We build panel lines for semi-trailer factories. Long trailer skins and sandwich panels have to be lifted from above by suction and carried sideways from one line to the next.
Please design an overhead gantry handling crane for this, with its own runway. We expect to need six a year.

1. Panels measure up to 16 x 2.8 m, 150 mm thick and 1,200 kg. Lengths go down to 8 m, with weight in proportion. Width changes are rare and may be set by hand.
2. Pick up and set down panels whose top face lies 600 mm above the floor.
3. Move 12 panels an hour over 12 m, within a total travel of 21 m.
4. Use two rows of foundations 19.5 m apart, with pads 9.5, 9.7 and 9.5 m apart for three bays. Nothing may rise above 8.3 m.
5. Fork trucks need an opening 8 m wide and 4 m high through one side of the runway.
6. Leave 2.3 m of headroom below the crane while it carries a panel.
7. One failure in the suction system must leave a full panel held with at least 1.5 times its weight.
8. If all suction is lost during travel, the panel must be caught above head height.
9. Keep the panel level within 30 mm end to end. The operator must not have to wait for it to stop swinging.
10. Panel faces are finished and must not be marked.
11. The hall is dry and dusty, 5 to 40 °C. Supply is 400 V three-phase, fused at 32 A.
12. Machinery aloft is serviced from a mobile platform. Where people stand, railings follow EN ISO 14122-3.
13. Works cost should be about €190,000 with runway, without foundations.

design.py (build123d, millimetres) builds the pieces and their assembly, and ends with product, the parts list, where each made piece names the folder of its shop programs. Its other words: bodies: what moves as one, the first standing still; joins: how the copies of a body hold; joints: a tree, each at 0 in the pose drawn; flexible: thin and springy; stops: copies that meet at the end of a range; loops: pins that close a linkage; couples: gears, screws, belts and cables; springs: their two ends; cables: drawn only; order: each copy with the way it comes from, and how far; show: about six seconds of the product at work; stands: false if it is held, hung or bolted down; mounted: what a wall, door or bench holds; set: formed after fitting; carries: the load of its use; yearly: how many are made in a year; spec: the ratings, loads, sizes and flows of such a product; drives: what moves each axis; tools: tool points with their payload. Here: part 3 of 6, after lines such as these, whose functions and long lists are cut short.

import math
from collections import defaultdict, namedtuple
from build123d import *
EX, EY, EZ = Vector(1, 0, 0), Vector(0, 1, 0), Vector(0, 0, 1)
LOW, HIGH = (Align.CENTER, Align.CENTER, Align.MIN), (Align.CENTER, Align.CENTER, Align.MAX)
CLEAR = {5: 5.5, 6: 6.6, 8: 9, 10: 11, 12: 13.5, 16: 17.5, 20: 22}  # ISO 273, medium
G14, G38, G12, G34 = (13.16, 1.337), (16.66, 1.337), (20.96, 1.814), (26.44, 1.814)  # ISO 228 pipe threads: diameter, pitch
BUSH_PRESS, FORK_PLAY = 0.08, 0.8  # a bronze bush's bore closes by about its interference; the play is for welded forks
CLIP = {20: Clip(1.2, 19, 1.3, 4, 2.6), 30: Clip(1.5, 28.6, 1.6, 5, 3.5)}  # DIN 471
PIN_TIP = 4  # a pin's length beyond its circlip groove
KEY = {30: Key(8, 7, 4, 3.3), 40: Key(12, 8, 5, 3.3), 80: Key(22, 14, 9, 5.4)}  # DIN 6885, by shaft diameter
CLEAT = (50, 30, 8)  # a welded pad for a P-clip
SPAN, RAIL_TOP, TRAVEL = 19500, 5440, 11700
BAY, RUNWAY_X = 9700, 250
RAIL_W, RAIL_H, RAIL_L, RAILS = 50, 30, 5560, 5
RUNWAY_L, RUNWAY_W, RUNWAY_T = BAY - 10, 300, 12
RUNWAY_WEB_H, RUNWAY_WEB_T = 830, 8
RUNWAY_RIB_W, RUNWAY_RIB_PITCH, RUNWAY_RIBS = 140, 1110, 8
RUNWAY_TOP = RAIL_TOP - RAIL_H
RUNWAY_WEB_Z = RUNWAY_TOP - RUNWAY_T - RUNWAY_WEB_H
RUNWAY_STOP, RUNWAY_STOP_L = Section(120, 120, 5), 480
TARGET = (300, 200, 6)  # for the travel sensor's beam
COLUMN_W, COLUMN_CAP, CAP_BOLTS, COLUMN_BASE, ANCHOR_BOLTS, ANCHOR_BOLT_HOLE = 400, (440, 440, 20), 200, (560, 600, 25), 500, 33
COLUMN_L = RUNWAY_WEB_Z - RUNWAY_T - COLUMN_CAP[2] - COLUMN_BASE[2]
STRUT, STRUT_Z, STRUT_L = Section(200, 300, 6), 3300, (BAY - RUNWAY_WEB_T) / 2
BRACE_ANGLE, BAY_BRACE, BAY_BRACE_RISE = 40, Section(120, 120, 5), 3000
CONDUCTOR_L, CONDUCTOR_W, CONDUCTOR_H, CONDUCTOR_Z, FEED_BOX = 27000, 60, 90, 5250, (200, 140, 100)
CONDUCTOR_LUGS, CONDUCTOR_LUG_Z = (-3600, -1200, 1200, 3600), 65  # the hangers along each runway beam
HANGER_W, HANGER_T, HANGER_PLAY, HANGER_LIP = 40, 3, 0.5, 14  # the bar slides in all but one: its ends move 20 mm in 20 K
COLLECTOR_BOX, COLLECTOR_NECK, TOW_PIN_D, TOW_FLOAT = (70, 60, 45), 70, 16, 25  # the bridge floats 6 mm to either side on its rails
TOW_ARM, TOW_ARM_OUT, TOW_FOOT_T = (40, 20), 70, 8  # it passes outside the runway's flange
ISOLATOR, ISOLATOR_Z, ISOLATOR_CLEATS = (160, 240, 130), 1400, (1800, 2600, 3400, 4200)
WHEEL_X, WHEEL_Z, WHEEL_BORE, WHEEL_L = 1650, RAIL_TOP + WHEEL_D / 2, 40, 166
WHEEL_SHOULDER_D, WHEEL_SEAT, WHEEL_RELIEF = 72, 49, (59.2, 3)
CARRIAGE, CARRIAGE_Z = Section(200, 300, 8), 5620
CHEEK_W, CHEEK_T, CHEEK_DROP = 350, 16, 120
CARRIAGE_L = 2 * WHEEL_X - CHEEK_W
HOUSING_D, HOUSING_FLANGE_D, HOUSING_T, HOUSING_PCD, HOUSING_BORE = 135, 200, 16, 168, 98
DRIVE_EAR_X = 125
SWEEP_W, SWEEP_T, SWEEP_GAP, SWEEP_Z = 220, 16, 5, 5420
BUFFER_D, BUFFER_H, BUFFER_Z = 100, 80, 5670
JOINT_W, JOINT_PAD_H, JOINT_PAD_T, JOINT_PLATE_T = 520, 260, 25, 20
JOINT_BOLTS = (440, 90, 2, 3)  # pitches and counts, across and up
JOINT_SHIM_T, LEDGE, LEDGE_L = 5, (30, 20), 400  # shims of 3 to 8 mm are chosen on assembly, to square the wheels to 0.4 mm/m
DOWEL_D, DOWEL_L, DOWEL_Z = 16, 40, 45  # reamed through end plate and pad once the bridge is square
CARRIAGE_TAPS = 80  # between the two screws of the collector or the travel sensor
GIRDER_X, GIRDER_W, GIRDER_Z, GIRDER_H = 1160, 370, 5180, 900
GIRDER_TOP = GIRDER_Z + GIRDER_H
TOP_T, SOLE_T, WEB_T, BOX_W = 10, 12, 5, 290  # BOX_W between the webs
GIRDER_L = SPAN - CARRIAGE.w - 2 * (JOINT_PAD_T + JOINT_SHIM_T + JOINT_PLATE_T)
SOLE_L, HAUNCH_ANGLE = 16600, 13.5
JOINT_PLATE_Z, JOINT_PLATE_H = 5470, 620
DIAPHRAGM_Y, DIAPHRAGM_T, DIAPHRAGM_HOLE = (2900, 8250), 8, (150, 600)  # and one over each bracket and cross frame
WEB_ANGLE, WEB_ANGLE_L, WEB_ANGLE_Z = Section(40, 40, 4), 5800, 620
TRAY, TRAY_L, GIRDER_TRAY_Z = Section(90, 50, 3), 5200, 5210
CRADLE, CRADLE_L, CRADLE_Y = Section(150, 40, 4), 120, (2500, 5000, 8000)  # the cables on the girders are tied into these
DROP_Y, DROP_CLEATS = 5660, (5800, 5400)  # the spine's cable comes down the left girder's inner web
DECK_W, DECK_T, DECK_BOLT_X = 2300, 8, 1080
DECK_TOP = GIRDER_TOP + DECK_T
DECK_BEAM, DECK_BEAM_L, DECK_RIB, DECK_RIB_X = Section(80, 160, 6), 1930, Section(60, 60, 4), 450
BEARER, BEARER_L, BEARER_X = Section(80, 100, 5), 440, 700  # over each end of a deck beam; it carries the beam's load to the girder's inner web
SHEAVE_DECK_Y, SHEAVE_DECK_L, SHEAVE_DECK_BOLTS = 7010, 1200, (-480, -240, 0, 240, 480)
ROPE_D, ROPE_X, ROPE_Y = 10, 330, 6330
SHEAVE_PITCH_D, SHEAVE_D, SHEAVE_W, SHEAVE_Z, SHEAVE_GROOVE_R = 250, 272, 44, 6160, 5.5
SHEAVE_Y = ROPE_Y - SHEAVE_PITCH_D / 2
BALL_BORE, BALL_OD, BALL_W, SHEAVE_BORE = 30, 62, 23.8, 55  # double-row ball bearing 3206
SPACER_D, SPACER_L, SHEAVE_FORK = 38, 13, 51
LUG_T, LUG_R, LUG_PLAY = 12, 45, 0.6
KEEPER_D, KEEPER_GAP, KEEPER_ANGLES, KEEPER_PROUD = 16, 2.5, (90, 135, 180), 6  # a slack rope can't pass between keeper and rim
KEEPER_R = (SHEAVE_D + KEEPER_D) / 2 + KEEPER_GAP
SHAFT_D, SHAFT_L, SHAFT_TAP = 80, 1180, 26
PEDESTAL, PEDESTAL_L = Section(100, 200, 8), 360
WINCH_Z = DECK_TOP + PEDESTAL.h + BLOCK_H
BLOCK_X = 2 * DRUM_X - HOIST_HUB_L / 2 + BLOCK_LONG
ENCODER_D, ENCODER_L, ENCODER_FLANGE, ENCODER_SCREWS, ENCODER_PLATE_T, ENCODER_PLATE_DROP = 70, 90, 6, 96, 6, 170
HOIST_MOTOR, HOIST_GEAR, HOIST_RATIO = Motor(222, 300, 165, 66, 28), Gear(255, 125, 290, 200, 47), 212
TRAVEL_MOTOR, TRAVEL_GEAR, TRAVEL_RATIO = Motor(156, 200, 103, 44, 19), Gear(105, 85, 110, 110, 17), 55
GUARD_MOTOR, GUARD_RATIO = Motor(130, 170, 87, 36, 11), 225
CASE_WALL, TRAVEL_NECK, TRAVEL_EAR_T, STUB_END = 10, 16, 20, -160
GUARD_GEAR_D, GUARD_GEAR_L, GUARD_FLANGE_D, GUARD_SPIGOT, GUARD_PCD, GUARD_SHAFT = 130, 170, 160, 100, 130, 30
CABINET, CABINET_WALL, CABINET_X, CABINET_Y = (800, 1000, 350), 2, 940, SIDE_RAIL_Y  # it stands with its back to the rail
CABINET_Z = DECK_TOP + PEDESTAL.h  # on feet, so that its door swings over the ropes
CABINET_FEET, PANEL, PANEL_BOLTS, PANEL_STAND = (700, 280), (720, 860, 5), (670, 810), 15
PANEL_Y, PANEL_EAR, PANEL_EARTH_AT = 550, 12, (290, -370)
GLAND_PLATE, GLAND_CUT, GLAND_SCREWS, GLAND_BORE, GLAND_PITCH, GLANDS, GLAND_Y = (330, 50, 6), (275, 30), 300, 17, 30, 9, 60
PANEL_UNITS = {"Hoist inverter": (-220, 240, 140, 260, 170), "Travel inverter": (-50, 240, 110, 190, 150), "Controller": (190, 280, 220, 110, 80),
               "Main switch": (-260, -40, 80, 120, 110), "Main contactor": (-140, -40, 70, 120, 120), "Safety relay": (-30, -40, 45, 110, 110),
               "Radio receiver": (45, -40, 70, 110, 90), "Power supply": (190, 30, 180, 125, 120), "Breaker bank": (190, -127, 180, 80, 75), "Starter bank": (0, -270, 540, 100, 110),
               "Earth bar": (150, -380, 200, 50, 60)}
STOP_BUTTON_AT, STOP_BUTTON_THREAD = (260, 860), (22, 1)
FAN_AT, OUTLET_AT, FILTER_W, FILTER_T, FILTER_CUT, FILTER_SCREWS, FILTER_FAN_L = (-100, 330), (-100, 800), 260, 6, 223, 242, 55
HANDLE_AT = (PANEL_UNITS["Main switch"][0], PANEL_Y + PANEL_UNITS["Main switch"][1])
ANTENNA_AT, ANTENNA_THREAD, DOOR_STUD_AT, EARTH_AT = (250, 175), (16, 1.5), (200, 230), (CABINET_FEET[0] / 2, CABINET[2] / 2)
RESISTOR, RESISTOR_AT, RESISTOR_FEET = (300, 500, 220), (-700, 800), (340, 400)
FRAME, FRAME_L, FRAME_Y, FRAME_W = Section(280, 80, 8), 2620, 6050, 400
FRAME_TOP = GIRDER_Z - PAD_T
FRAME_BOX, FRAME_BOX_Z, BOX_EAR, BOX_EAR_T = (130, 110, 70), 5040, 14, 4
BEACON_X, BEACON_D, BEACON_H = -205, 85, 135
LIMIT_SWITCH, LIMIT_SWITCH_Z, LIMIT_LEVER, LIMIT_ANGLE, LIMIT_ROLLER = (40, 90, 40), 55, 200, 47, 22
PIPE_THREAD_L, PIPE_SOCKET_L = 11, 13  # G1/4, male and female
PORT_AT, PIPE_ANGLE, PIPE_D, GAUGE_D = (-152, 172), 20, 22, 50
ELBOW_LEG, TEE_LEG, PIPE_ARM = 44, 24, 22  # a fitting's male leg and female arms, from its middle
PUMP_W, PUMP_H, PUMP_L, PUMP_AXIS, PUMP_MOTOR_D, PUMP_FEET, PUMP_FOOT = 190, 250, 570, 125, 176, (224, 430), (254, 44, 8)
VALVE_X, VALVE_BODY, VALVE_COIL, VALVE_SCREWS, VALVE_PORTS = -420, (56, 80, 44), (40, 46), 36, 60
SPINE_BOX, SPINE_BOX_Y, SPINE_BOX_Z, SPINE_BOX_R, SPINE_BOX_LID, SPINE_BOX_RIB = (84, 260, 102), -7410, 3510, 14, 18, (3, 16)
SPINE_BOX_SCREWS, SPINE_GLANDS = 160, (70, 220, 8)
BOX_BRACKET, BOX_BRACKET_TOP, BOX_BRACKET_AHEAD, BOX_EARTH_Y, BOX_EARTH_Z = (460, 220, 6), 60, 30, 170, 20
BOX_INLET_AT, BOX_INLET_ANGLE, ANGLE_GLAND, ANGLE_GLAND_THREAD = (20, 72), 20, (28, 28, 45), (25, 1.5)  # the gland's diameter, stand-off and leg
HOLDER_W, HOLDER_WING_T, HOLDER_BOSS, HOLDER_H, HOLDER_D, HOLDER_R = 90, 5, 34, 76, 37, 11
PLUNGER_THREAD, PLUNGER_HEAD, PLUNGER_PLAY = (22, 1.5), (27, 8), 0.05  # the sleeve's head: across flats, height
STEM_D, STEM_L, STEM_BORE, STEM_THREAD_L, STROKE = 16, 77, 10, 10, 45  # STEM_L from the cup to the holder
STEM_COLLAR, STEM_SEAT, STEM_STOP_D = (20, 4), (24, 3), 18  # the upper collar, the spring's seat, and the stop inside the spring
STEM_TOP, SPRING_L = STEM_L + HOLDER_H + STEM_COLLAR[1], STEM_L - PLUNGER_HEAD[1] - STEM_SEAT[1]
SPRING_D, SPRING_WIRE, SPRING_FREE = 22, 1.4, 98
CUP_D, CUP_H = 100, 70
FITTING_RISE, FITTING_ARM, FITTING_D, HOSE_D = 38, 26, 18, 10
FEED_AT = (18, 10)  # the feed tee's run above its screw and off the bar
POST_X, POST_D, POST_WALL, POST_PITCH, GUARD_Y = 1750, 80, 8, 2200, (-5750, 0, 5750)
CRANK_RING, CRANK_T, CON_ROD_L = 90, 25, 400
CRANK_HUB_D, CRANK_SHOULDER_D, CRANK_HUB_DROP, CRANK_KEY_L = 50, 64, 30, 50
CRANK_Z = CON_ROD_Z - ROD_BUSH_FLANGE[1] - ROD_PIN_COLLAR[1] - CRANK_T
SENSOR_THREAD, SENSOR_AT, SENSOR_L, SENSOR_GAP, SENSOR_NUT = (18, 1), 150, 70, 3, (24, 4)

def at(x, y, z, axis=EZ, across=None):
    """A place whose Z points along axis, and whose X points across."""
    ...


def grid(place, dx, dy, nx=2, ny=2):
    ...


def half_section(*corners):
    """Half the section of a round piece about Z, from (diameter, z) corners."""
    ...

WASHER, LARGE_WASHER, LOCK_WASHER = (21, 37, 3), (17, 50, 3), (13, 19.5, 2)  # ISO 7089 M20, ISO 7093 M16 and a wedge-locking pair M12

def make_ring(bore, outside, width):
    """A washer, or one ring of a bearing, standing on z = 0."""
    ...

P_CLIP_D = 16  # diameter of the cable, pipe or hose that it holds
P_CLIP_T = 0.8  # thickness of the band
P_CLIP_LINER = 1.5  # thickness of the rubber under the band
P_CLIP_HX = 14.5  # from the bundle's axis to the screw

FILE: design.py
def make_guard_case():
    """A planetary gearbox that hangs along +Z from its flange."""
    with BuildPart() as case:
        Cylinder(GUARD_FLANGE_D / 2, 16, align=LOW)
        Cylinder(GUARD_SPIGOT / 2, 4, align=HIGH)
        with Locations((0, 0, 16)):
            Cylinder(GUARD_GEAR_D / 2 - 10, 20, align=LOW)
        with Locations((0, 0, GUARD_GEAR_L)):
            Cylinder(GUARD_GEAR_D / 2, GUARD_GEAR_L - 36, align=HIGH)
        with Locations((0, 0, GUARD_GEAR_L - CASE_WALL)):
            Cylinder(GUARD_GEAR_D / 2 - CASE_WALL, GUARD_GEAR_L - 60, align=HIGH, mode=Mode.SUBTRACT)
        Cylinder(20.05, 100, mode=Mode.SUBTRACT)
        Hole(GUARD_MOTOR.shaft / 2 + 0.05)
        with PolarLocations(GUARD_PCD / 2, 4, 45):
            Cylinder(8 / 2, 16, align=LOW, mode=Mode.SUBTRACT)  # M8
    return case.part


def make_guard_output():
    """The planet carrier with its keyed shaft."""
    key, clip, shoulder = KEY[GUARD_SHAFT], CLIP[GUARD_SHAFT], FRAME_TOP - CRANK_Z + CRANK_HUB_DROP
    groove = shoulder - CRANK_HUB_DROP - CRANK_T
    with BuildPart() as output:
        revolve(half_section((0, 128), (22, 128), (22, 156), (100, 156), (100, 50.2), (40, 50.2), (40, shoulder), (GUARD_SHAFT, shoulder), (GUARD_SHAFT, groove), (clip.groove, groove), (clip.groove, groove - clip.slot),
                             (GUARD_SHAFT, groove - clip.slot), (GUARD_SHAFT, groove - PIN_TIP), (0, groove - PIN_TIP)), Axis.Z)
        with BuildSketch(Plane.YZ.offset(GUARD_SHAFT / 2 - key.shaft)):
            with Locations((0, (shoulder + groove) / 2)):
                SlotOverall(CRANK_KEY_L, key.w, rotation=90)
        extrude(amount=key.h)
    return output.part


# ---------------------------------------------------------------- bought: vacuum parts


def make_plunger_sleeve():
    """A spring plunger's fixed part, whose head bears under the holder at z = 0. Its two bushes lie inside"""
    with BuildPart() as sleeve:
        with BuildSketch():
            RegularPolygon(PLUNGER_HEAD[0] / 2, 6, major_radius=False)
        extrude(amount=-PLUNGER_HEAD[1])
        Cylinder(PLUNGER_THREAD[0] / 2, HOLDER_H, align=LOW)
        Hole((STEM_D + PLUNGER_PLAY) / 2)
    return sleeve.part


def make_cup_stem():
    """The plunger's hollow rod, G3/8 at both ends. The cup screws against z = 0; a collar meets the sleeve at each end of the stroke."""
    (collar, collar_t), (seat, seat_t), stop = STEM_COLLAR, STEM_SEAT, STEM_L - PLUNGER_HEAD[1] - STROKE
    with BuildPart() as stem:
        revolve(half_section((STEM_BORE, -STEM_THREAD_L), (G38[0], -STEM_THREAD_L), (G38[0], 0), (seat, 0), (seat, seat_t), (STEM_STOP_D, seat_t), (STEM_STOP_D, stop), (STEM_D, stop),
                             (STEM_D, STEM_TOP - collar_t), (collar, STEM_TOP - collar_t), (collar, STEM_TOP), (G38[0], STEM_TOP), (G38[0], STEM_TOP + STEM_THREAD_L),
                             (STEM_BORE, STEM_TOP + STEM_THREAD_L)), Axis.Z)
    return stem.part


def make_cup_spring():
    # The plunger's own spring, 0.5 N/mm: it presses with 16 N, and with 39 N at the end of the stroke. Drawn as the room that its coils take
    return make_ring(SPRING_D - 2 * SPRING_WIRE, SPRING_D, SPRING_L)


def make_cup():
    """A bell of white silicone on its support, G3/8 female; the stem's collar bears on z = 0."""
    with BuildPart() as cup:
        with BuildSketch(Plane.XZ):
            with BuildLine():
                neck = Polyline((STEM_BORE / 2, 14 - CUP_H), (STEM_BORE / 2, -STEM_THREAD_L - 2), (G38[0] / 2, -STEM_THREAD_L - 2), (G38[0] / 2, 0), (14, 0), (14, -14))
                crown = RadiusArc(neck @ 1, (CUP_D / 2 - 5, 24 - CUP_H), 42)
                Polyline(crown @ 1, (CUP_D / 2 - 7, 17 - CUP_H), (CUP_D / 2, 2 - CUP_H), (CUP_D / 2 - 1, -CUP_H), (CUP_D / 2 - 16, 12 - CUP_H), neck @ 0)
            make_face()
        revolve(axis=Axis.Z)
    return cup.part


def make_fitting(arms):
    """A push-in tee (two arms) or elbow (one, toward +X) on a G3/8 nut, which bears on the stem's upper collar at z = 0."""
    with BuildPart() as fitting:
        with BuildSketch():
            RegularPolygon(11, 6, major_radius=False)
        extrude(amount=STEM_THREAD_L + 6)
        Cylinder(FITTING_D / 2 - 1, FITTING_RISE, align=LOW)
        with Locations(Location((FITTING_ARM, 0, FITTING_RISE), (0, 90, 0))):
            Cylinder(FITTING_D / 2, 2 * FITTING_ARM if arms == 2 else FITTING_ARM + FITTING_D / 2, align=HIGH)
            Hole(HOSE_D / 2, 2 * FITTING_ARM if arms == 2 else FITTING_ARM + 5)
        Cylinder(G38[0] / 2, STEM_THREAD_L, align=LOW, mode=Mode.SUBTRACT)
        Cylinder(4, FITTING_RISE, align=LOW, mode=Mode.SUBTRACT)
    return fitting.part


def make_feed_tee():
    """A union tee with a screw eye at the origin; its run lies along X, and its branch points to +Y."""
    with BuildPart() as tee:
        with BuildSketch():
            SlotCenterPoint((0, FEED_AT[0] / 2), (0, 0), 14)
        extrude(amount=HOLDER_WING_T)
        with Locations((0, *FEED_AT)):
            Cylinder(FITTING_D / 2, 2 * FITTING_ARM, rotation=(0, 90, 0))
            Cylinder(FITTING_D / 2 - 1, FITTING_ARM, rotation=(-90, 0, 0), align=LOW)
            Cylinder(HOSE_D / 2, 2 * FITTING_ARM, rotation=(0, 90, 0), mode=Mode.SUBTRACT)
            Cylinder(HOSE_D / 2 - 0.5, FITTING_ARM, rotation=(-90, 0, 0), align=LOW, mode=Mode.SUBTRACT)
        Hole(CLEAR[6] / 2)
    return tee.part


TANK_ELBOW_MOUTH, TANK_ELBOW_THREAD_L = Vector(27, 0, 18), 9


def make_tank_elbow():
    """A swivelling push-in elbow, G1/2; it bears on the boss at z = 0."""
    with BuildPart() as elbow:
        with BuildSketch():
            RegularPolygon(12, 6, major_radius=False)
        extrude(amount=7)
        Cylinder(G12[0] / 2, TANK_ELBOW_THREAD_L, align=HIGH)
        Cylinder(FITTING_D / 2 - 1, TANK_ELBOW_MOUTH.Z, align=LOW)
        with Locations(at(*TANK_ELBOW_MOUTH, EX)):
            Cylinder(FITTING_D / 2, TANK_ELBOW_MOUTH.X + FITTING_D / 2, align=HIGH)
            Hole(HOSE_D / 2, TANK_ELBOW_MOUTH.X + 5)
        with Locations((0, 0, TANK_ELBOW_MOUTH.Z)):
            Cylinder(4, TANK_ELBOW_MOUTH.Z + TANK_ELBOW_THREAD_L, align=HIGH, mode=Mode.SUBTRACT)
    return elbow.part


VALVE_MOUTHS = [Vector(0, s * VALVE_PORTS / 2, VALVE_BODY[2] + 20) for s in (-1, 1)]  # from the tank, and to the cups
VALVE_PLUG, VALVE_SWITCH = Vector(32, 0, VALVE_BODY[2] + VALVE_COIL[1] / 2), at(-VALVE_BODY[0] / 2 - 22, 0, VALVE_BODY[2] / 2 + 2, -EX, -EY)
VALVE_FEET = grid(at(0, 0, 0, -EZ), VALVE_SCREWS, 0, 2, 1)


def make_zone_valve():
    """It stands on z = 0, with two push-in ports beside its coil; the gauge port reads the cups' side."""
    with BuildPart() as valve:
        with BuildSketch():
            RectangleRounded(*VALVE_BODY[:2], 6)
        extrude(amount=VALVE_BODY[2])
        with Locations((0, 0, VALVE_BODY[2])):
            Cylinder(VALVE_COIL[0] / 2, VALVE_COIL[1], align=LOW)
        with Locations(at(*VALVE_PLUG, EX)):
            Cylinder(7, VALVE_PLUG.X, align=HIGH)  # M12 plug
        with Locations(VALVE_MOUTHS):
            Cylinder(FITTING_D / 2, VALVE_BODY[2], align=HIGH)
            Hole(HOSE_D / 2, VALVE_BODY[2])
        with Locations(VALVE_SWITCH):
            Cylinder(PIPE_D / 2, VALVE_BODY[0] / 2, align=HIGH)
            Hole(G14[0] / 2, PIPE_SOCKET_L)
        with Locations(VALVE_FEET):
            Hole(6 / 2, 12)  # M6
    return valve.part


HOSE_TAIL_H, MAIN_HOSE_D = 50, 25
PUMP_FILTER, PUMP_FILTER_D, PUMP_FILTER_H = Vector(35, 70, PUMP_H + 170), 120, 140  # the middle of its lid
PUMP_INLET, PUMP_PLUG = PUMP_FILTER - Vector(0, PUMP_FILTER_D / 2 + 25, PUMP_FILTER_H / 2), Vector(0, -110, PUMP_AXIS + PUMP_MOTOR_D / 2 + 50)


def make_hose_tail():
    with BuildPart() as tail:
        with BuildSketch():
            RegularPolygon(16, 6, major_radius=False)
        extrude(amount=12)
        Cylinder(G34[0] / 2, 14, align=HIGH)
        Cylinder(MAIN_HOSE_D / 2 + 2, HOSE_TAIL_H, align=LOW)
        Hole(9)
    return tail.part


def make_pump():
    """On two foot rails: toward -Y the finned motor with its fan cowl and terminal box, toward +Y the ribbed vane stage with its oil box and inlet filter."""
    half, r, cowl = PUMP_L / 2, PUMP_MOTOR_D / 2, 80
    with BuildPart() as pump:
        with GridLocations(0, PUMP_FEET[1], 1, 2):
            Box(*PUMP_FOOT, align=LOW)
            Box(PUMP_W / 2, PUMP_FOOT[1], PUMP_AXIS, align=LOW)
        with BuildSketch(Plane.XZ):
            with Locations((0, PUMP_AXIS)):
                Circle(r - 12)
                with PolarLocations(r - 10, 16, 360 / 32):
                    Rectangle(16, 4)
        extrude(amount=half - cowl)
        with Locations(at(0, -half, PUMP_AXIS, -EY)):
            Cylinder(r, cowl, align=HIGH)
            with GridLocations(0, 20, 1, 5):
                Box(1.3 * r, 10, 6, align=HIGH, mode=Mode.SUBTRACT)  # the fan's inlet
        with BuildSketch(Plane.XZ):
            with Locations((0, PUMP_H)):
                RectangleRounded(PUMP_W, PUMP_H - 25, 25, align=(Align.CENTER, Align.MAX))
        extrude(amount=-half)
        with Locations(grid(Pos(0, half / 2, PUMP_AXIS), PUMP_W, 40, 2, 6)):
            Box(12, 8, PUMP_H / 2)  # cooling ribs
        with Locations(PUMP_PLUG):
            Box(110, 100, 70, align=HIGH)  # terminal box
        with Locations(PUMP_FILTER):
            Cylinder(20, PUMP_FILTER.Z - PUMP_H, align=HIGH)  # non-return valve
            Cylinder(PUMP_FILTER_D / 2, PUMP_FILTER_H, align=HIGH)
            Cylinder(PUMP_FILTER_D / 2 + 4, 15, align=HIGH)
        with Locations(at(*PUMP_INLET, -EY)):
            Cylinder(MAIN_HOSE_D / 2 + 2, PUMP_FILTER_D / 2, align=HIGH)  # hose fitting
        with GridLocations(*PUMP_FEET, 2, 2):
            Cylinder(CLEAR[8] / 2, PUMP_FOOT[2], align=LOW, mode=Mode.SUBTRACT)
    return pump.part

ELBOW_MOUTH, TEE_BRANCH, TEE_RUN = at(PIPE_ARM, 0, ELBOW_LEG, EX), at(PIPE_ARM, 0, TEE_LEG, EX), Pos(0, 0, TEE_LEG + PIPE_ARM)


def make_pipe_fitting(leg, *mouths):
    """A street elbow or tee, G1/4: its male leg bears on z = 0, and its mouths are female."""
    with BuildPart() as fitting:
        Cylinder(G14[0] / 2, PIPE_THREAD_L, align=HIGH)
        with BuildSketch():
            RegularPolygon(PIPE_D / 2 - 1.5, 6, major_radius=False)
        extrude(amount=leg)
        with Locations((0, 0, leg)):
            Box(PIPE_D + 2, PIPE_D + 2, PIPE_D + 2)
        with Locations(*mouths):
            Cylinder(PIPE_D / 2, PIPE_ARM, align=HIGH)
            CounterBoreHole(4, G14[0] / 2, PIPE_SOCKET_L, PIPE_ARM)
        with Locations((0, 0, leg + 5)):
            Cylinder(4.5, leg + 5 + PIPE_THREAD_L, align=HIGH, mode=Mode.SUBTRACT)
    return fitting.part


def make_gauge():
    d = GAUGE_D
    with BuildPart() as gauge:
        revolve(half_section((0, -PIPE_THREAD_L), (G14[0], -PIPE_THREAD_L), (G14[0], 0), (18, 0), (18, 8), (d - 3, 8), (d - 3, 28), (d, 28), (d, 34), (d - 6, 34), (d - 6, 30), (0, 30)), Axis.Z)
        with BuildSketch(Plane.XY.offset(30)):
            with PolarLocations(d / 2 - 7, 11, -45, 270, endpoint=True):
                Rectangle(5, 1)
            with Locations(Rot(0, 0, 60)):
                Rectangle(d / 2 - 7, 2, align=(Align.MIN, Align.CENTER))
        extrude(amount=1)
    return gauge.part


SWITCH_PLUG = Vector(0, 30, 44)


def make_vacuum_switch():
    with BuildPart() as switch:
        Cylinder(G14[0] / 2, PIPE_THREAD_L, align=HIGH)
        with BuildSketch():
            RegularPolygon(9.5, 6, major_radius=False)
        extrude(amount=14)
        with Locations((0, 0, 14)):
            Box(32, 32, 56, align=LOW)
        with Locations((0, 0, SWITCH_PLUG.Z)):
            Cylinder(7, SWITCH_PLUG.Y, rotation=(-90, 0, 0), align=LOW)
    return switch.part


def make_vent_valve():
    with BuildPart() as valve:
        Cylinder(G14[0] / 2, PIPE_THREAD_L, align=HIGH)
        with BuildSketch():
            RegularPolygon(10, 6, major_radius=False)
        extrude(amount=42)
        with Locations((0, 0, 24)):
            Cylinder(4, 18, rotation=(-90, 0, 0), align=LOW)
        with Locations((0, 18, 24)):
            Box(30, 5, 10)  # handle, shut
        Cylinder(4, 36, mode=Mode.SUBTRACT)
    return valve.part


# ---------------------------------------------------------------- bought: electrics


def make_conductor():
    """Enclosed four-pole conductor bar along X; its back is at z = 0, its slot opens toward +Z."""
    with BuildPart() as bar:
        Box(CONDUCTOR_L, CONDUCTOR_H, CONDUCTOR_W, align=LOW)
        with Locations((0, 0, 8)):
            Box(CONDUCTOR_L - 20, CONDUCTOR_H - 16, CONDUCTOR_W - 14, align=LOW, mode=Mode.SUBTRACT)
            Box(CONDUCTOR_L - 20, 24, CONDUCTOR_W, align=LOW, mode=Mode.SUBTRACT)
        with Locations((CONDUCTOR_L / 2, 0, 0)):
            Box(*FEED_BOX, align=(Align.MIN, Align.CENTER, Align.MIN))
    return bar.part


def make_hanger(play):
    """A steel clip round the conductor bar, on the web at z = 0; the one without play is the bar's fixed point."""
    wall = HANGER_T + HANGER_PLAY
    with BuildPart() as hanger:
        Box(HANGER_W, CONDUCTOR_H + 2 * wall, CONDUCTOR_W + 2 * wall, align=LOW)
        Box(HANGER_W, CONDUCTOR_LUG_Z + HANGER_W / 2, HANGER_T, align=(Align.CENTER, Align.MIN, Align.MIN))
        with Locations((0, 0, wall - play)):
            Box(HANGER_W, CONDUCTOR_H + 2 * play, CONDUCTOR_W + 2 * play, align=LOW, mode=Mode.SUBTRACT)
            Box(HANGER_W, CONDUCTOR_H - 2 * HANGER_LIP, 2 * CONDUCTOR_W, align=LOW, mode=Mode.SUBTRACT)
        with Locations((0, CONDUCTOR_LUG_Z)):
            Hole(CLEAR[8] / 2)
    return hanger.part


CONDUCTOR_OUT = RUNWAY_WEB_T / 2 + HANGER_T + HANGER_PLAY  # the bar's back, from the middle of the web
TOW_FORK = CARRIAGE.w / 2 + TOW_ARM_OUT + TOW_ARM[1] / 2 - CONDUCTOR_OUT  # the fork's middle, from the bar's back


def make_collector():
    """In the conductor bar's frame: the brush trolley, its neck through the slot, its terminal box and its tow pin."""
    with BuildPart() as collector:
        with Locations((0, 0, 8.2)):
            Box(200, CONDUCTOR_H - 16.4, CONDUCTOR_W - 14.4, align=LOW)
            Box(60, 20, COLLECTOR_NECK, align=LOW)
        with Locations((0, 0, COLLECTOR_NECK)):
            Box(*COLLECTOR_BOX, align=LOW)
            Cylinder(TOW_PIN_D / 2, TOW_FORK + TOW_ARM[1] / 2 + TOW_FLOAT - COLLECTOR_NECK, align=LOW)
    return collector.part


def make_towing_arm():
    """Its foot lies on the carriage at z = 0. The fork only tows: the pin slides along it and through it by TOW_FLOAT each way."""
    (w, t), drop, slot = TOW_ARM, CARRIAGE_Z - CONDUCTOR_Z, TOW_PIN_D + 0.4
    with BuildPart() as arm:
        Box(CARRIAGE_TAPS + 30, 60, TOW_FOOT_T, align=LOW)
        Box(w, t, TOW_ARM_OUT, align=LOW)
        with BuildSketch(Plane.XY.offset(TOW_ARM_OUT)):
            with Locations((0, t / 2)):
                Rectangle(w, t / 2 + drop + TOW_FLOAT + TOW_PIN_D, align=(Align.CENTER, Align.MAX))
            with Locations((0, -drop - TOW_PIN_D)):
                SlotCenterToCenter(2 * (TOW_FLOAT + TOW_PIN_D), slot, rotation=90, mode=Mode.SUBTRACT)
        extrude(amount=t)
        with GridLocations(CARRIAGE_TAPS, 0, 2, 1):
            Hole(CLEAR[8] / 2)
    return arm.part


def make_case(size, screw, ear=BOX_EAR):
    """A switchgear or sensor case on z = 0, with a lid's seam and screws, and two screw ears along X."""
    w, h, depth = size
    with BuildPart() as case:
        with BuildSketch():
            RectangleRounded(w, h, 5)
        extrude(amount=depth)
        with BuildSketch(Plane.XY.offset(0.75 * depth)):
            Rectangle(w + 2, h + 2)
            RectangleRounded(w - 2, h - 2, 4, mode=Mode.SUBTRACT)
        extrude(amount=1.5, mode=Mode.SUBTRACT)
        with Locations(grid(Pos(0, 0, depth), w - 14, h - 14)):
            Cylinder(3, 1.5, align=LOW)
        with BuildSketch():
            SlotCenterToCenter(w + 2 * ear, 20)
            with GridLocations(w + 2 * ear, 0, 2, 1):
                Circle(CLEAR[screw] / 2, mode=Mode.SUBTRACT)
        extrude(amount=BOX_EAR_T)
    return case.part


def make_junction_box():
    w, h, depth = FRAME_BOX
    with BuildPart() as box:
        add(make_case(FRAME_BOX, 6))
        with Locations(grid(Pos(0, 0, depth), 0, h / 10, 1, 6)):
            Box(w - 40, h / 20, 8, mode=Mode.SUBTRACT)  # the horn's grille
    return box.part


def make_isolator():
    with BuildPart() as isolator:
        add(make_case(ISOLATOR, 5))
        with Locations((0, 0, ISOLATOR[2])):
            Cylinder(45, 10, align=LOW)
            Box(16, 80, 36, align=LOW)  # handle, with room for a padlock
    return isolator.part


BOX_EARTH_PLACE, BOX_INLET = at(0, SPINE_BOX[1] / 2, BOX_EARTH_Z, EY), at(BOX_INLET_AT[0], -SPINE_BOX[1] / 2, BOX_INLET_AT[1], -EY)
BOX_FEET = grid(at(SPINE_BOX[0] / 2 + SPINE_BOX_RIB[0], 0, SPINE_BOX[2] / 2, EX), SPINE_BOX_SCREWS, 0, 2, 1)


def make_spine_box():
    """A ribbed, round-cornered casting with its lid on top and a gland plate under z = 0; its ribs toward +X bear on the bracket."""
    (w, length, h), (proud, rib_w) = SPINE_BOX, SPINE_BOX_RIB
    with BuildPart() as box:
        with BuildSketch():
            RectangleRounded(w, length, SPINE_BOX_R)
            with GridLocations(0, SPINE_BOX_SCREWS / 2, 1, 3):
                Rectangle(w + 2 * proud, rib_w)
        extrude(amount=h)
        with BuildSketch(Plane.XY.offset(h)):
            RectangleRounded(w + 2 * proud, length + 2 * proud, SPINE_BOX_R + proud)
        extrude(amount=SPINE_BOX_LID)
        fillet(box.edges().group_by(Axis.Z)[-1], 6)
        with Locations(grid(Pos(0, 0, h + SPINE_BOX_LID), w - 2 * SPINE_BOX_R, length - 2 * SPINE_BOX_R)):
            Cylinder(4, 2, align=LOW)  # the lid's screws
        with Locations(grid(at(-w / 8, -length / 2, h / 2, -EY), 0, 16, 1, 5)):
            Box(w / 3, 6, proud, align=LOW)  # cooling ribs
        Box(*SPINE_GLANDS, align=HIGH)
        with Locations(BOX_EARTH_PLACE, *BOX_FEET):
            Hole(6 / 2, 12)  # M6
        with Locations(BOX_INLET):
            Hole(ANGLE_GLAND_THREAD[0] / 2, 12)
    return box.part


ANGLE_GLAND_MOUTH = Vector(0, -ANGLE_GLAND[2], ANGLE_GLAND[1])


def make_angle_gland():
    """It bears on the box at z = 0; the cable leaves its leg toward -Y."""
    d, out, leg = ANGLE_GLAND
    with BuildPart() as gland:
        Cylinder(ANGLE_GLAND_THREAD[0] / 2, 10, align=HIGH)
        with BuildSketch():
            RegularPolygon(d / 2 + 1, 6, major_radius=False)
        extrude(amount=6)
        Cylinder(d / 2 - 1, out, align=LOW)
        with Locations(at(*ANGLE_GLAND_MOUTH, -EY)):
            Cylinder(d / 2, leg + d / 2, align=HIGH)
            Hole(16 / 2, leg)
        fillet(gland.edges().filter_by(GeomType.CIRCLE).sort_by(Axis.Y)[-1], 0.3 * d)
    return gland.part


def make_limit_switch():
    """A roller lever switch; the lever slants down toward the lifting beam, and has 60 mm of overtravel."""
    _, length, depth = LIMIT_SWITCH
    with BuildPart() as switch:
        add(make_case(LIMIT_SWITCH, 6))
        with Locations(Location((0, 15 - length / 2, depth), (0, 0, -LIMIT_ANGLE))):
            Cylinder(9, 14, align=LOW)
            with Locations((0, 0, 7)):
                Box(LIMIT_LEVER, 8, 4, align=(Align.MIN, Align.CENTER, Align.MIN))
            with Locations((LIMIT_LEVER, 0, 11)):
                Cylinder(LIMIT_ROLLER / 2, 9, align=LOW)
    return switch.part


def make_panel_unit(name):
    """An inverter, relay or supply, with cooling slots and a row of terminals at top and bottom."""
    _, _, w, h, depth = PANEL_UNITS[name]
    with BuildPart() as unit:
        Box(w, h, depth, align=LOW)
        with Locations((0, -h / 2, depth), (0, h / 2, depth)):
            Box(w - 8, 36, 50, mode=Mode.SUBTRACT)
        with Locations((0, 0, depth)):
            with GridLocations(12, 0, max(2, min(w // 16, 8)), 1):
                Box(4, h / 3, 6, mode=Mode.SUBTRACT)
        with BuildSketch():
            SlotCenterToCenter(h + 2 * PANEL_EAR, 18, rotation=90)
            with GridLocations(0, h + 2 * PANEL_EAR, 1, 2):
                Circle(CLEAR[5] / 2, mode=Mode.SUBTRACT)
        extrude(amount=BOX_EAR_T)
    return unit.part


def gland_places():
    """On both side walls of the cabinet, pointing outward."""
    return [Location((s * CABINET[0] / 2, GLAND_Y, CABINET[2] / 2), (0, s * 90, 0)) for s in (-1, 1)]


ANTENNA_PLACE = Location((ANTENNA_AT[0], CABINET[1], ANTENNA_AT[1]), (-90, 0, 0))


def make_cabinet():
    """Its floor lies on y = 0, its back on z = 0, and it opens toward +Z."""
    w, h, depth = CABINET
    with BuildPart() as cabinet:
        Box(w, h, depth, align=(Align.CENTER, Align.MIN, Align.MIN))
        with Locations((0, h / 2, CABINET_WALL)):
            Box(w - 2 * CABINET_WALL, h - 2 * CABINET_WALL, depth, align=LOW, mode=Mode.SUBTRACT)
        with Locations((0, PANEL_Y, CABINET_WALL)):
            with GridLocations(*PANEL_BOLTS, 2, 2):
                Cylinder(10, PANEL_STAND, align=LOW)
                Cylinder(8 / 2, PANEL_STAND, align=LOW, mode=Mode.SUBTRACT)  # M8
        with BuildSketch(Plane.XZ):
            with Locations((0, depth / 2)):
                with GridLocations(*CABINET_FEET, 2, 2):
                    Circle(CLEAR[8] / 2)
            with Locations(EARTH_AT):
                Circle(CLEAR[8] / 2)
        extrude(amount=-CABINET_WALL, mode=Mode.SUBTRACT)
        with Locations(ANTENNA_PLACE):
            Hole(ANTENNA_THREAD[0] / 2, CABINET_WALL)
        with Locations(gland_places()):
            Box(*GLAND_CUT, CABINET_WALL, align=HIGH, mode=Mode.SUBTRACT)
            with GridLocations(GLAND_SCREWS, 0, 2, 1):
                Cylinder(5, 8, align=HIGH)
                Hole(5 / 2, 8)  # M5
        with Locations([(s * w / 2, 0.8 * h, depth / 2) for s in (-1, 1)]):
            with GridLocations(0, 14, 1, 8):
                Box(3 * CABINET_WALL, 6, 140, mode=Mode.SUBTRACT)  # air slots
    return cabinet.part


def make_cabinet_door():
    w, h, depth = CABINET
    with BuildPart() as door:
        with Locations((0, h / 2, depth)):
            Box(w, h, 20, align=LOW)
            Box(w - 2 * CABINET_WALL, h - 2 * CABINET_WALL, 20 - CABINET_WALL, align=LOW, mode=Mode.SUBTRACT)
        with Locations((w / 2 - 50, h / 2, depth + 20)):
            Box(28, 140, 18, align=LOW)  # handle
        with Locations([(*spot, depth + 20) for spot in (STOP_BUTTON_AT, HANDLE_AT)]):
            Hole(STOP_BUTTON_THREAD[0] / 2, CABINET_WALL)
        with Locations((*DOOR_STUD_AT, depth + 20)):
            Cylinder(4, 18, align=HIGH)  # earth stud
        with Locations([(*spot, depth + 20) for spot in (FAN_AT, OUTLET_AT)]):
            Box(FILTER_CUT, FILTER_CUT, CABINET_WALL, align=HIGH, mode=Mode.SUBTRACT)
            with GridLocations(FILTER_SCREWS, FILTER_SCREWS, 2, 2):
                Cylinder(5, 8, align=HIGH)
                Hole(5 / 2, 8)  # M5
    return door.part


def make_filter(depth):
    """A grille on z = 0; the mat, and the fan if it has one, lie behind it."""
    with BuildPart() as grille:
        with BuildSketch():
            RectangleRounded(FILTER_W, FILTER_W, 6)
            with GridLocations(0, 16, 1, 13):
                Rectangle(FILTER_CUT - 15, 11, mode=Mode.SUBTRACT)
            with GridLocations(FILTER_SCREWS, FILTER_SCREWS, 2, 2):
                Circle(CLEAR[5] / 2, mode=Mode.SUBTRACT)
        extrude(amount=FILTER_T)
        with BuildSketch():
            Rectangle(FILTER_CUT - 1, FILTER_CUT - 1)
            RectangleRounded(FILTER_CUT - 9, FILTER_CUT - 9, 20, mode=Mode.SUBTRACT)
        extrude(amount=-depth)
    return grille.part


def make_stop_button():
    with BuildPart() as button:
        revolve(half_section((0, -45), (STOP_BUTTON_THREAD[0], -45), (STOP_BUTTON_THREAD[0], 0), (30, 0), (30, 14), (40, 18), (40, 27), (32, 32), (0, 32)), Axis.Z)
    return button.part


def make_switch_handle():
    """On the door at z = 0, with its square shaft back to the main switch."""
    reach = CABINET[2] + 20 - CABINET_WALL - PANEL_STAND - PANEL[2] - PANEL_UNITS["Main switch"][4]
    with BuildPart() as handle:
        Box(66, 66, 12, align=LOW)
        Box(14, 60, 36, align=LOW)
        Cylinder(STOP_BUTTON_THREAD[0] / 2, 12, align=HIGH)
        Box(6, 6, reach, align=HIGH)
    return handle.part


def make_antenna():
    with BuildPart() as antenna:
        revolve(half_section((0, -12), (ANTENNA_THREAD[0], -12), (ANTENNA_THREAD[0], 0), (30, 0), (30, 12), (12, 24), (9, 170), (0, 170)), Axis.Z)
    return antenna.part


def make_resistor():
    """Resistor grids in a slotted cage on two foot strips."""
    w, length, h = RESISTOR
    with BuildPart() as resistor:
        Box(w, length, h, align=LOW)
        with Locations((0, 0, h)):
            with GridLocations(0, 24, 1, 18):
                Box(w + 2, 8, h - 60, align=HIGH, mode=Mode.SUBTRACT)
        with BuildSketch():
            with GridLocations(0, RESISTOR_FEET[1], 1, 2):
                RectangleRounded(RESISTOR_FEET[0] + 30, 40, 5)
            with GridLocations(*RESISTOR_FEET, 2, 2):
                Circle(CLEAR[8] / 2, mode=Mode.SUBTRACT)
        extrude(amount=BOX_EAR_T)
    return resistor.part


def make_gland_plate():
    """A frame with a row of grommets, which seal and grip the cables; its gasket lies on z = 0."""
    with BuildPart() as plate:
        with BuildSketch():
            RectangleRounded(*GLAND_PLATE[:2], 8)
            with GridLocations(GLAND_SCREWS, 0, 2, 1):
                Circle(CLEAR[5] / 2, mode=Mode.SUBTRACT)
        extrude(amount=GLAND_PLATE[2])
        with GridLocations(GLAND_PITCH, 0, GLANDS, 1):
            Cylinder(13, 24, align=LOW)
            Hole(GLAND_BORE / 2)
    return plate.part


def make_beacon():
    with BuildPart() as beacon:
        Cylinder(G12[0] / 2, 20, align=HIGH)
        Cylinder(BEACON_D / 2, 35, align=LOW)
        Cylinder(BEACON_D / 2 - 4, BEACON_H, align=LOW)
        fillet(beacon.edges().group_by(Axis.Z)[-1], 25)
    return beacon.part


SENSOR_NUT_Z = FRAME_TOP - CRANK_Z + SENSOR_GAP


def make_sensor():
    """Its face is at z = 0, and its plug at the other end; the lock nut is drawn where it is set."""
    with BuildPart() as sensor:
        Cylinder(SENSOR_THREAD[0] / 2, SENSOR_L - 12, align=HIGH)
        Cylinder(6, SENSOR_L, align=HIGH)
        with BuildSketch(Plane.XY.offset(SENSOR_NUT_Z)):
            RegularPolygon(SENSOR_NUT[0] / 2, 6, major_radius=False)
        extrude(amount=-SENSOR_NUT[1])
    return sensor.part


def make_encoder_case():
    with BuildPart() as case:
        Cylinder(ENCODER_D / 2, ENCODER_L, align=LOW)
        chamfer(case.edges().group_by(Axis.Z)[-1], 3)
        with BuildSketch():
            SlotCenterToCenter(ENCODER_SCREWS, 20)
            with GridLocations(ENCODER_SCREWS, 0, 2, 1):
                Circle(CLEAR[5] / 2, mode=Mode.SUBTRACT)
        extrude(amount=ENCODER_FLANGE)
        Cylinder(8.05, 30, align=LOW, mode=Mode.SUBTRACT)
    return case.part


ENCODER_X = BLOCK_X + PEDESTAL.w / 2 + ENCODER_PLATE_T


def make_encoder_shaft():
    reach = ENCODER_X - SHAFT_L / 2
    with BuildPart() as shaft:
        revolve(half_section((0, 29.8), (16, 29.8), (16, -reach), (12, -reach), (12, -reach - 16), (0, -reach - 16)), Axis.Z)
    return shaft.part


# ---------------------------------------------------------------- layout: where each copy stands, what it moves with, and when it is fitted

PLACES, BODIES = defaultdict(list), {"runway": []}
JOINS, ORDER, JOINTS, LOOPS, COUPLES, DRIVES, STOPS, SPRINGS, MOUNTED = [], [], [], [], [], [], [], [], []
ENDS = {"near": Location(), "far": Rot(0, 0, 180)}  # the far half of the crane is the near half, turned about Z
SIDES = (-1, 1)


def point(place, *local):
    return (place * Pos(*local)).position


def numbers(vector):
    return [round(v, 4) + 0 for v in vector]


def heading(place, way):
    return point(place, way) - place.position


class Build:
    """Copies that are put together in order, in one frame. A way is where a copy comes from."""

    def __init__(self, name, body, frame=Location()):
        self.name, self.body, self.frame, self.steps = name, body, frame, []

    def copy(self, piece, place, body=None):
        PLACES[piece].append(self.frame * place)
        name = f"{piece}-{len(PLACES[piece])}"
        BODIES.setdefault(body or self.body, []).append(name)
        return name

    def step(self, copies, way=None, travel=100):
        if isinstance(way, list):
            self.steps.append({"put": copies, "path": [numbers(heading(self.frame, move)) for move in way]})
        else:
            self.steps.append({"put": copies, **({"from": numbers(heading(self.frame, way)), "travel": travel} if way else {})})
        return copies

    def put(self, piece, place, way=None, travel=100, body=None, weld=(), press=()):
        return self.put_all(piece, [place], way, travel, body, weld, press)[0]

    def put_all(self, piece, places, way=None, travel=100, body=None, weld=(), press=()):
        copies = self.step([self.copy(piece, place, body) for place in places], way, travel)
        JOINS.extend([copy, other, how] for copy in copies for how, others in (("weld", weld), ("press", press)) for other in others)
        return copies

    def insert(self, piece, places, travel=60, **more):
        """Screws, pins and bushes, which come along their own axis."""
        return self.put_all(piece, places, heading(places[0], EZ), travel, **more)

    def unit(self, parts, way, travel=100):
        """The parts of one bought unit, as (piece, place, body)."""
        return self.step([self.copy(*part) for part in parts], way, travel)

    def take(self, group, way=None, travel=300):
        ORDER.append({"group": group.name, "steps": group.steps})
        self.step(["@" + group.name], way, travel)


def joint(name, kind, on, moves, place, **more):
    """A joint along or about the Z axis of a place."""
    JOINTS.append({"name": name, "type": kind, "on": on, "moves": moves, "at": numbers(place.position), "axis": numbers(heading(place, EZ)), **more})


def loop(first, second, place, **more):
    LOOPS.append({"between": [first, second], "at": numbers(place.position), "axis": numbers(heading(place, EZ)), **more})


def circle(place, d):
    return [place * Rot(0, 0, angle) * Pos(d / 2, 0) for angle in (45, 135, 225, 315)]


def gearmotor(build, kind, case, motor, out_body, rotor_body, way, travel):
    """Puts a gearmotor in as one unit; gives its output, stator and rotor."""
    parts = [(f"{kind} output", case, out_body), (f"{kind} stator", motor), (f"{kind} rotor", motor, rotor_body), (f"{kind} gear case", case)]
    joint(rotor_body, "hinge", "bridge", rotor_body, build.frame * motor)
    return build.unit(parts + [(f"{kind} {part}", motor) for part in ("motor frame", "brake", "cowl")], way, travel)[:3]


def pinned(build, piece, head, grip):
    """A headed pin and its circlip."""
    build.insert(piece, [head], grip + 20)
    build.insert("Circlip 30", [head * Pos(0, 0, -grip) * Rot(180, 0, 0)], 12)


def clipped(build, cleats):
    """A P-clip and its screw on each cleat."""
    for cleat in cleats:
        seat = cleat * Pos(-P_CLIP_HX, 0, CLEAT[2])
        build.unit([("P-clip", seat), ("P-clip liner", seat)], heading(cleat, EZ), 30)
        build.insert("Screw M5x8", [cleat * Pos(0, 0, CLEAT[2] + 2 * P_CLIP_T + 0.2)], 20)


def in_clip(cleat, along=0):
    """A point on the cable that a cleat holds."""
    return point(cleat, -P_CLIP_HX, along, CLEAT[2] + P_CLIP_T + P_CLIP_LINER + P_CLIP_D / 2)


CRANE = Build("crane", "bridge")
TRAVEL_MOTORS, GUARD_MOTORS, CARRIAGE_PADS = {}, {}, {}
END_COLUMN_X = 1.5 * BAY - CAP_BOLTS
ISOLATOR_AT, COLUMN_CLEATS = at(0, -COLUMN_W / 2 - CLEAT[2], ISOLATOR_Z, -EY), [at(0, -COLUMN_W / 2, z, -EY) for z in ISOLATOR_CLEATS]
CONDUCTOR_AT = at(0, -SPAN / 2 - CONDUCTOR_OUT, CONDUCTOR_Z, -EY)  # at the collector
GIRDER_CLEATS = [at(BOX_W / 2 + WEB_T - GIRDER_X, -DROP_Y, z, EX) for z in DROP_CLEATS]


def lay_column(name, frame, isolator=False):
    """A welded H with its flanges toward the span; gives it with its web. One column carries the isolator, within reach from the floor."""
    column, middle = Build(name, "runway", frame), COLUMN_BASE[2] + COLUMN_L / 2
    web = column.put("Column web", at(-RUNWAY_WEB_T / 2, 0, middle, EX, EZ))
    flanges = [column.insert("Column flange", [at(0, t * (COLUMN_W / 2 - RUNWAY_T), middle, t * EY, EZ)], weld=[web])[0] for t in SIDES]
    MOUNTED.append(column.put("Column base", Location(), -EZ, weld=flanges))
    column.put("Column cap", Pos(0, 0, COLUMN_BASE[2] + COLUMN_L), EZ, weld=flanges)
    if isolator:
        ears = grid(ISOLATOR_AT, ISOLATOR[0] + 2 * BOX_EAR, 0, 2, 1)
        column.insert("Column cleat", [ear * Pos(0, 0, -CLEAT[2]) for ear in ears] + COLUMN_CLEATS, weld=flanges[:1])
        column.insert("Isolator", [ISOLATOR_AT])
        column.insert("Screw M5x10", [ear * Pos(0, 0, BOX_EAR_T) for ear in ears])
        clipped(column, COLUMN_CLEATS)
    return column, web


def lay_braced_bay(frame):
    portal, struts = Build("braced bay", "runway", frame), []
    for s in SIDES:
        struts.append(portal.put("Bay strut", at(0, 0, STRUT_Z, s * EX), s * EX if struts else None, weld=struts[:1]))
    for s, strut in zip(SIDES, struts):
        slope, top = (s * EX).rotate(Axis.Y, s * BRACE_ANGLE), STRUT_L - BAY_BRACE_RISE / math.tan(math.radians(BRACE_ANGLE))
        brace = portal.put("Bay brace", at(s * top, 0, STRUT_Z - STRUT.h / 2, slope, EZ.rotate(Axis.Y, s * BRACE_ANGLE)), -EZ, weld=[strut])
        column, web = lay_column(f"braced column {(s + 3) // 2}", frame * Pos(s * BAY / 2, 0, 0))
        portal.take(column, s * EX)
        JOINS.extend([web, other, "weld"] for other in (strut, brace))
    return portal


def lay_runway(end):
    """The far middle bay is braced; the near one is left open as a way through."""
    frame = Pos(RUNWAY_X, 0, 0) * ENDS[end] * Pos(0, -SPAN / 2, 0)
    site, tops = Build(end, "runway", frame), []
    if end == "far":
        site.take(lay_braced_bay(frame), EZ)
    for k, x in enumerate([s * x for x in (END_COLUMN_X, BAY / 2)[:1 + (end == "near")] for s in SIDES], 1):
        site.take(lay_column(f"{end} column {k}", frame * Pos(x, 0, 0), end == "near" and x == END_COLUMN_X)[0], EZ)
    for k in (-1, 0, 1):
        beam = Build(f"{end} runway beam {k + 2}", "runway", frame * Pos(k * BAY, 0, 0))
        sole = beam.put("Runway sole", at(0, 0, RUNWAY_WEB_Z - RUNWAY_T))
        web = beam.put("Runway web", at(0, RUNWAY_WEB_T / 2, RUNWAY_WEB_Z, -EY), EZ, weld=[sole])
        tops.append(beam.put("Runway flange", at(0, 0, RUNWAY_TOP - RUNWAY_T), EZ, weld=[web]))
        ribs = [RUNWAY_RIB_PITCH * (i - (RUNWAY_RIBS - 1) / 2) for i in range(RUNWAY_RIBS)] + [s * (RUNWAY_L / 2 - 2 * RUNWAY_T) for s in SIDES]
        beam.put_all("Runway rib", [at(x - RUNWAY_WEB_T / 2, RUNWAY_WEB_T / 2, RUNWAY_WEB_Z, EX) for x in ribs], EY, 200, weld=[web])
        if k:
            x = k * ((RAILS * RAIL_L + RUNWAY_STOP.w) / 2 - BAY)
            stop = beam.put("Runway stop", at(x, 0, RUNWAY_TOP), EZ, weld=tops[-1:])
            if end == "far" and k > 0:
                beam.put("Target", at(x + RUNWAY_STOP.w / 2, (RUNWAY_STOP.w - TARGET[0]) / 2, CARRIAGE_Z, EX), EX, weld=[stop])
        site.take(beam, EZ)
        for t in SIDES:
            site.put_all("Bolt M16x30", grid(at(k * BAY, t * CAP_BOLTS / 2, RUNWAY_WEB_Z), BAY - CAP_BOLTS, 0, 2, 1), [EZ * 60, t * EY * RUNWAY_W, EZ * RUNWAY_WEB_H])
    starts = [RAIL_L * (k - RAILS / 2) for k in range(RAILS)]
    rails = [site.put("Runway rail", at(x, 0, RAIL_TOP - RAIL_H / 2, EX), EZ, 600, weld=tops[round(x / BAY) + 1:round((x + RAIL_L) / BAY) + 2]) for x in starts]
    if end == "near":
        bar, lugs = at(0, -CONDUCTOR_OUT, CONDUCTOR_Z, -EY), [at(k * BAY + x, -RUNWAY_WEB_T / 2, CONDUCTOR_Z, -EY) for k in (-1, 0, 1) for x in CONDUCTOR_LUGS]
        hangers = [("Conductor anchor" if k == len(lugs) // 2 else "Conductor hanger", lug) for k, lug in enumerate(lugs)]
        site.unit([("Conductor bar", bar), *hangers, ("Collector", bar * Pos(-RUNWAY_X, 0, 0), "collector")], -EY, 200)
        site.insert("Screw M8x12", [lug * Pos(0, CONDUCTOR_LUG_Z, HANGER_T) for lug in lugs])
    CRANE.steps += site.steps
    return rails[RAILS // 2]


def lay_carriage(end, rail):
    frame, side = ENDS[end] * Pos(0, -SPAN / 2, 0), CARRIAGE.w / 2
    truck = Build(f"{end} carriage", "bridge", frame)
    beam = truck.put("Carriage beam", at(CARRIAGE_L / 2, 0, CARRIAGE_Z, -EX, -EY))
    pads, t = truck.put_all("Carriage pad", [at(s * GIRDER_X, side, CARRIAGE_Z, EY, -EX) for s in SIDES], EY, weld=[beam]), 1 if end == "far" else -1
    CARRIAGE_PADS.update({(-t * s, t): pad for s, pad in zip(SIDES, pads)})
    for s in SIDES:
        cheeks = truck.put_all("Carriage cheek", [at(s * WHEEL_X, y, WHEEL_Z, -EY) for y in (side, CHEEK_T - side)], s * EX, weld=[beam])
        truck.put("Rail sweep", at(s * (WHEEL_X + CHEEK_W / 2), 0, SWEEP_Z, s * EX, s * EY), s * EX, weld=cheeks)
    for s in SIDES:
        name, axle = f"{end} wheel {(s + 3) // 2}", at(s * WHEEL_X, 0, WHEEL_Z, EY, -EX)
        truck.insert("Buffer", [at(s * (WHEEL_X + CHEEK_W / 2 + SWEEP_T), 0, BUFFER_Z, s * EX)])
        wheel = truck.put("Wheel", axle, EZ, 400, name)
        for t in SIDES:
            out = at(s * WHEEL_X, 0, WHEEL_Z, t * EY)
            cartridge = Build(f"{name} cartridge {(t + 3) // 2}", "bridge", frame * out)  # the bearing is pressed in on the bench, by its outer ring, flush with the housing's mouth
            housing = cartridge.put("Bearing housing", Pos(0, 0, side))
            inner, outer = cartridge.unit([("Roller bearing inner ring", Pos(0, 0, WHEEL_SEAT), name), ("Roller bearing outer ring", Pos(0, 0, WHEEL_SEAT))], -EZ)
            truck.take(cartridge, t * EY, 100)  # a sleeve through the housing's bore presses the inner ring on, with the anvil on the wheel's other journal
            JOINS.append([inner, wheel, "press"])
            JOINS.append([housing, outer, "press"])
            truck.insert("Screw M12x30", circle(out * Pos(0, 0, side + HOUSING_T), HOUSING_PCD))
        joint(name, "hinge", "bridge", name, frame * axle)
        COUPLES.append({"follows": name, "drive": "travel", "between": [wheel, rail], "friction": True})
        if point(frame, axle.position).X > 0:  # both drives are at the +X end
            case = axle * Pos(0, 0, side + HOUSING_T)
            motor, rotor_body = case * Pos(0, TRAVEL_GEAR.centres, TRAVEL_NECK + TRAVEL_GEAR.width), f"{end} travel rotor"
            output, stator, rotor = gearmotor(truck, "Travel", case, motor, name, rotor_body, EY, 200)
            truck.insert("Screw M12x70", grid(case * Pos(0, 0, TRAVEL_NECK + TRAVEL_EAR_T), 2 * DRIVE_EAR_X, 0, 2, 1), 120)
            COUPLES.append({"follows": rotor_body, "drive": name, "ratio": TRAVEL_RATIO, "between": [rotor, output], "unit": True})
            DRIVES.append({"joint": "travel", "by": [stator, rotor], "rated": 2100, "peak": 3800, "speed": 333, "brake": True})
            TRAVEL_MOTORS[end] = frame * motor
    CRANE.take(truck, EZ, 600)
    outside = frame * at(0, -side, CARRIAGE_Z, -EY)
    if end == "near":
        CRANE.insert("Towing arm", [outside])
        CRANE.insert("Screw M8x16", grid(outside * Pos(0, 0, TOW_FOOT_T), CARRIAGE_TAPS, 0, 2, 1))
        joint("collector", "slide", "runway", "collector", CONDUCTOR_AT * Pos(0, 0, CONDUCTOR_W / 2) * Rot(0, 90, 0))
        loop("bridge", "collector", CONDUCTOR_AT * Pos(0, 0, TOW_FORK), type="slot", along=numbers(EZ))
    else:
        CRANE.insert("Travel sensor", [outside])
        CRANE.insert("Screw M8x12", grid(outside * Pos(0, 0, BOX_EAR_T), CARRIAGE_TAPS, 0, 2, 1))


def lay_girder(s):
    girder, floor = Build(f"girder {(s + 3) // 2}", "bridge", Pos(s * GIRDER_X, 0, 0)), GIRDER_Z + SOLE_T
    loaded = [t * y for t in SIDES for y in (FRAME_Y, *DIAPHRAGM_Y)] + [y + t * POST_PITCH / 2 for t in SIDES for y in GUARD_Y]
    stations, webs, ends = [y + DIAPHRAGM_T / 2 for y in sorted(loaded)], [], []
    for t in SIDES:
        wall = Build(f"{girder.name} web {len(webs) + 1}", "bridge", girder.frame)
        webs.append(wall.put("Girder web", at(t * BOX_W / 2 - WEB_T * (t < 0), 0, floor, EX)))
        for k in SIDES:
            wall.put("Web angle", at(t * BOX_W / 2, WEB_ANGLE_L * (k - t) / 2, floor + WEB_ANGLE_Z, t * EY, -t * EX), -t * EX, weld=webs[-1:])
        girder.take(wall, EX if t > 0 else None, 150)
        if t < 0:
            diaphragms = girder.put_all("Diaphragm", [at(0, y, floor, -EY) for y in stations], EX, 150)
        JOINS.extend([diaphragm, webs[-1], "weld"] for diaphragm in diaphragms)
    top = girder.put("Girder top", at(0, 0, GIRDER_TOP - TOP_T * (s > 0), s * EZ, EY), EZ, weld=webs)  # neck seams by submerged arc, the rest MAG
    girder.put("Girder sole", at(0, 0, GIRDER_Z, EZ, EY), -EZ, weld=webs)
    for t in SIDES:
        slope = EY.rotate(Axis.X, HAUNCH_ANGLE)
        girder.put("Girder haunch", at(0, t * SOLE_L / 2, floor, Vector(0, t * slope.Z, -slope.Y), Vector(0, t * slope.Y, slope.Z)), -EZ, 500, weld=webs)
        end = girder.put("Girder end", at(0, t * GIRDER_L / 2, JOINT_PLATE_Z, t * EY, -t * EX), t * EY, weld=[top, *webs])  # welded last, tacked against the squared carriages
        girder.put("Girder ledge", at(-LEDGE_L / 2, t * (GIRDER_L / 2 + JOINT_PLATE_T + LEDGE[1] / 2), CARRIAGE_Z + (JOINT_PAD_H + LEDGE[0]) / 2, EX, EZ), t * EY, weld=[end])
        ends.append(end)
    for k in (-1, 0, 1) if s < 0 else ():
        girder.put("Girder tray", at(-BOX_W / 2 - WEB_T - TRAY.w / 2, TRAY_L * (k + 0.5), GIRDER_TRAY_Z, -EY), -EX, 200, weld=webs[:1])
    lane, rows = (GIRDER_W - CRADLE.w) / 2 - CRADLE.wall, [t * y for t in SIDES for y in CRADLE_Y if s > 0 or y < FRAME_Y]
    girder.put_all("Cable cradle", [at(s * lane, y + CRADLE_L / 2, GIRDER_TOP, -EY) for y in rows], EZ, weld=[top])
    if s < 0:
        girder.put("Girder cleat", at(BOX_W / 2 + WEB_T, -DROP_Y, sum(DROP_CLEATS) / 2, EX), EX, weld=webs[1:])
    CRANE.take(girder, EZ, 1000)
    for t, end in zip(SIDES, ends):  # the faces of this joint are left unpainted
        face = at(s * GIRDER_X, t * GIRDER_L / 2, CARRIAGE_Z, -t * EY, t * EX)
        CRANE.put("Joint shim", face * Pos(0, 0, -JOINT_PLATE_T - JOINT_SHIM_T), -s * EX, JOINT_W + 20)
        CRANE.insert("Washer M20", grid(face, *JOINT_BOLTS))
        CRANE.insert("Bolt M20x50", grid(face * Pos(0, 0, WASHER[2]), *JOINT_BOLTS))
        CRANE.insert("Dowel", grid(face * Pos(0, DOWEL_Z, -DOWEL_L), JOINT_BOLTS[0], 0, 2, 1), press=[end, CARRIAGE_PADS[s, t]])
    if s < 0:
        clipped(CRANE, GIRDER_CLEATS)


def lay_deck_beams(deck, plate, rows):
    """Beams under the plate, between the girders, and over each of their ends a bearer that reaches across the girder's inner web. Gives the beams, and the bearers by side and row."""
    beams = deck.put_all("Deck beam", [at(-DECK_BEAM_L / 2, y, GIRDER_TOP - DECK_BEAM.h / 2, EX) for y in rows], -EZ, weld=[plate])
    spots = [(s, y) for s in SIDES for y in rows]
    return beams, dict(zip(spots, deck.put_all("Deck bearer", [at(s * BEARER_X, y, DECK_TOP + BEARER.h / 2, s * EX) for s, y in spots], EZ, weld=[plate])))

def lay_sheave_deck(end):
    deck, edge = Build(f"{end} deck", "bridge", ENDS[end]), (SHEAVE_DECK_L - DECK_BEAM.w) / 2
    plate = deck.put("Sheave deck", at(0, -SHEAVE_DECK_Y, GIRDER_TOP))
    beams, _ = lay_deck_beams(deck, plate, [t * edge - SHEAVE_DECK_Y for t in SIDES])
    deck.put_all("Deck rib", [at(s * DECK_RIB_X, edge - DECK_BEAM.w / 2 - SHEAVE_DECK_Y, GIRDER_TOP - DECK_RIB.h / 2, -EY) for s in SIDES], -EZ, 200, weld=[plate, *beams])
    axles = [at(s * ROPE_X, -SHEAVE_Y, SHEAVE_Z, EX) for s in SIDES]
    for axle in axles:
        lugs = deck.put_all("Sheave lug", [axle * Pos(0, 0, z) for z in (SHEAVE_FORK / 2, -SHEAVE_FORK / 2 - LUG_T)], EZ, weld=[plate])
        deck.insert("Sheave keeper", [axle * Rot(0, 0, angle) * Pos(KEEPER_R, 0) for angle in KEEPER_ANGLES], 100, weld=lugs)
    for k, axle in enumerate(axles, 1):
        name = f"{end} sheave {k}"
        block = Build(name, name, ENDS[end] * axle)
        sheave = block.put("Sheave", Location())
        _, outer = block.unit([("Ball bearing inner ring", Pos(0, 0, -BALL_W / 2), "bridge"), ("Ball bearing outer ring", Pos(0, 0, -BALL_W / 2))], EZ, 50)
        JOINS.append([outer, sheave, "press"])
        block.insert("Bore circlip 62", [Pos(0, 0, BALL_W / 2)], 20)
        for t in SIDES:
            block.insert("Sheave spacer", [at(0, 0, t * BALL_W / 2, t * EZ)], 20, body="bridge")
        deck.take(block, EY)
        pinned(deck, "Sheave pin", axle * Pos(0, 0, SHEAVE_FORK / 2 + LUG_T), SHEAVE_FORK + 2 * LUG_T + FORK_PLAY)
        joint(name, "hinge", "bridge", name, block.frame)
    CRANE.take(deck, EZ)
    CRANE.insert("Bolt M10x20", [ENDS[end] * at(s * DECK_BOLT_X, y - SHEAVE_DECK_Y, DECK_TOP) for s in SIDES for y in SHEAVE_DECK_BOLTS])


def on_shaft(x, s=1):
    """A place on the winch shaft, with its keyway toward -Y."""
    return at(x, 0, WINCH_Z, s * EX, -EY)


HOIST_MOTOR_AT = on_shaft(0, -1) * Pos(0, HOIST_GEAR.centres, HOIST_GEAR.width / 2)
CABINET_AT = at(CABINET_X, CABINET_Y, CABINET_Z, -EX, -EY)
EARTH_SCREW = CABINET_AT * at(EARTH_AT[0], CABINET_WALL, EARTH_AT[1], EY)
PANEL_AT = CABINET_AT * Pos(0, PANEL_Y, CABINET_WALL + PANEL_STAND)
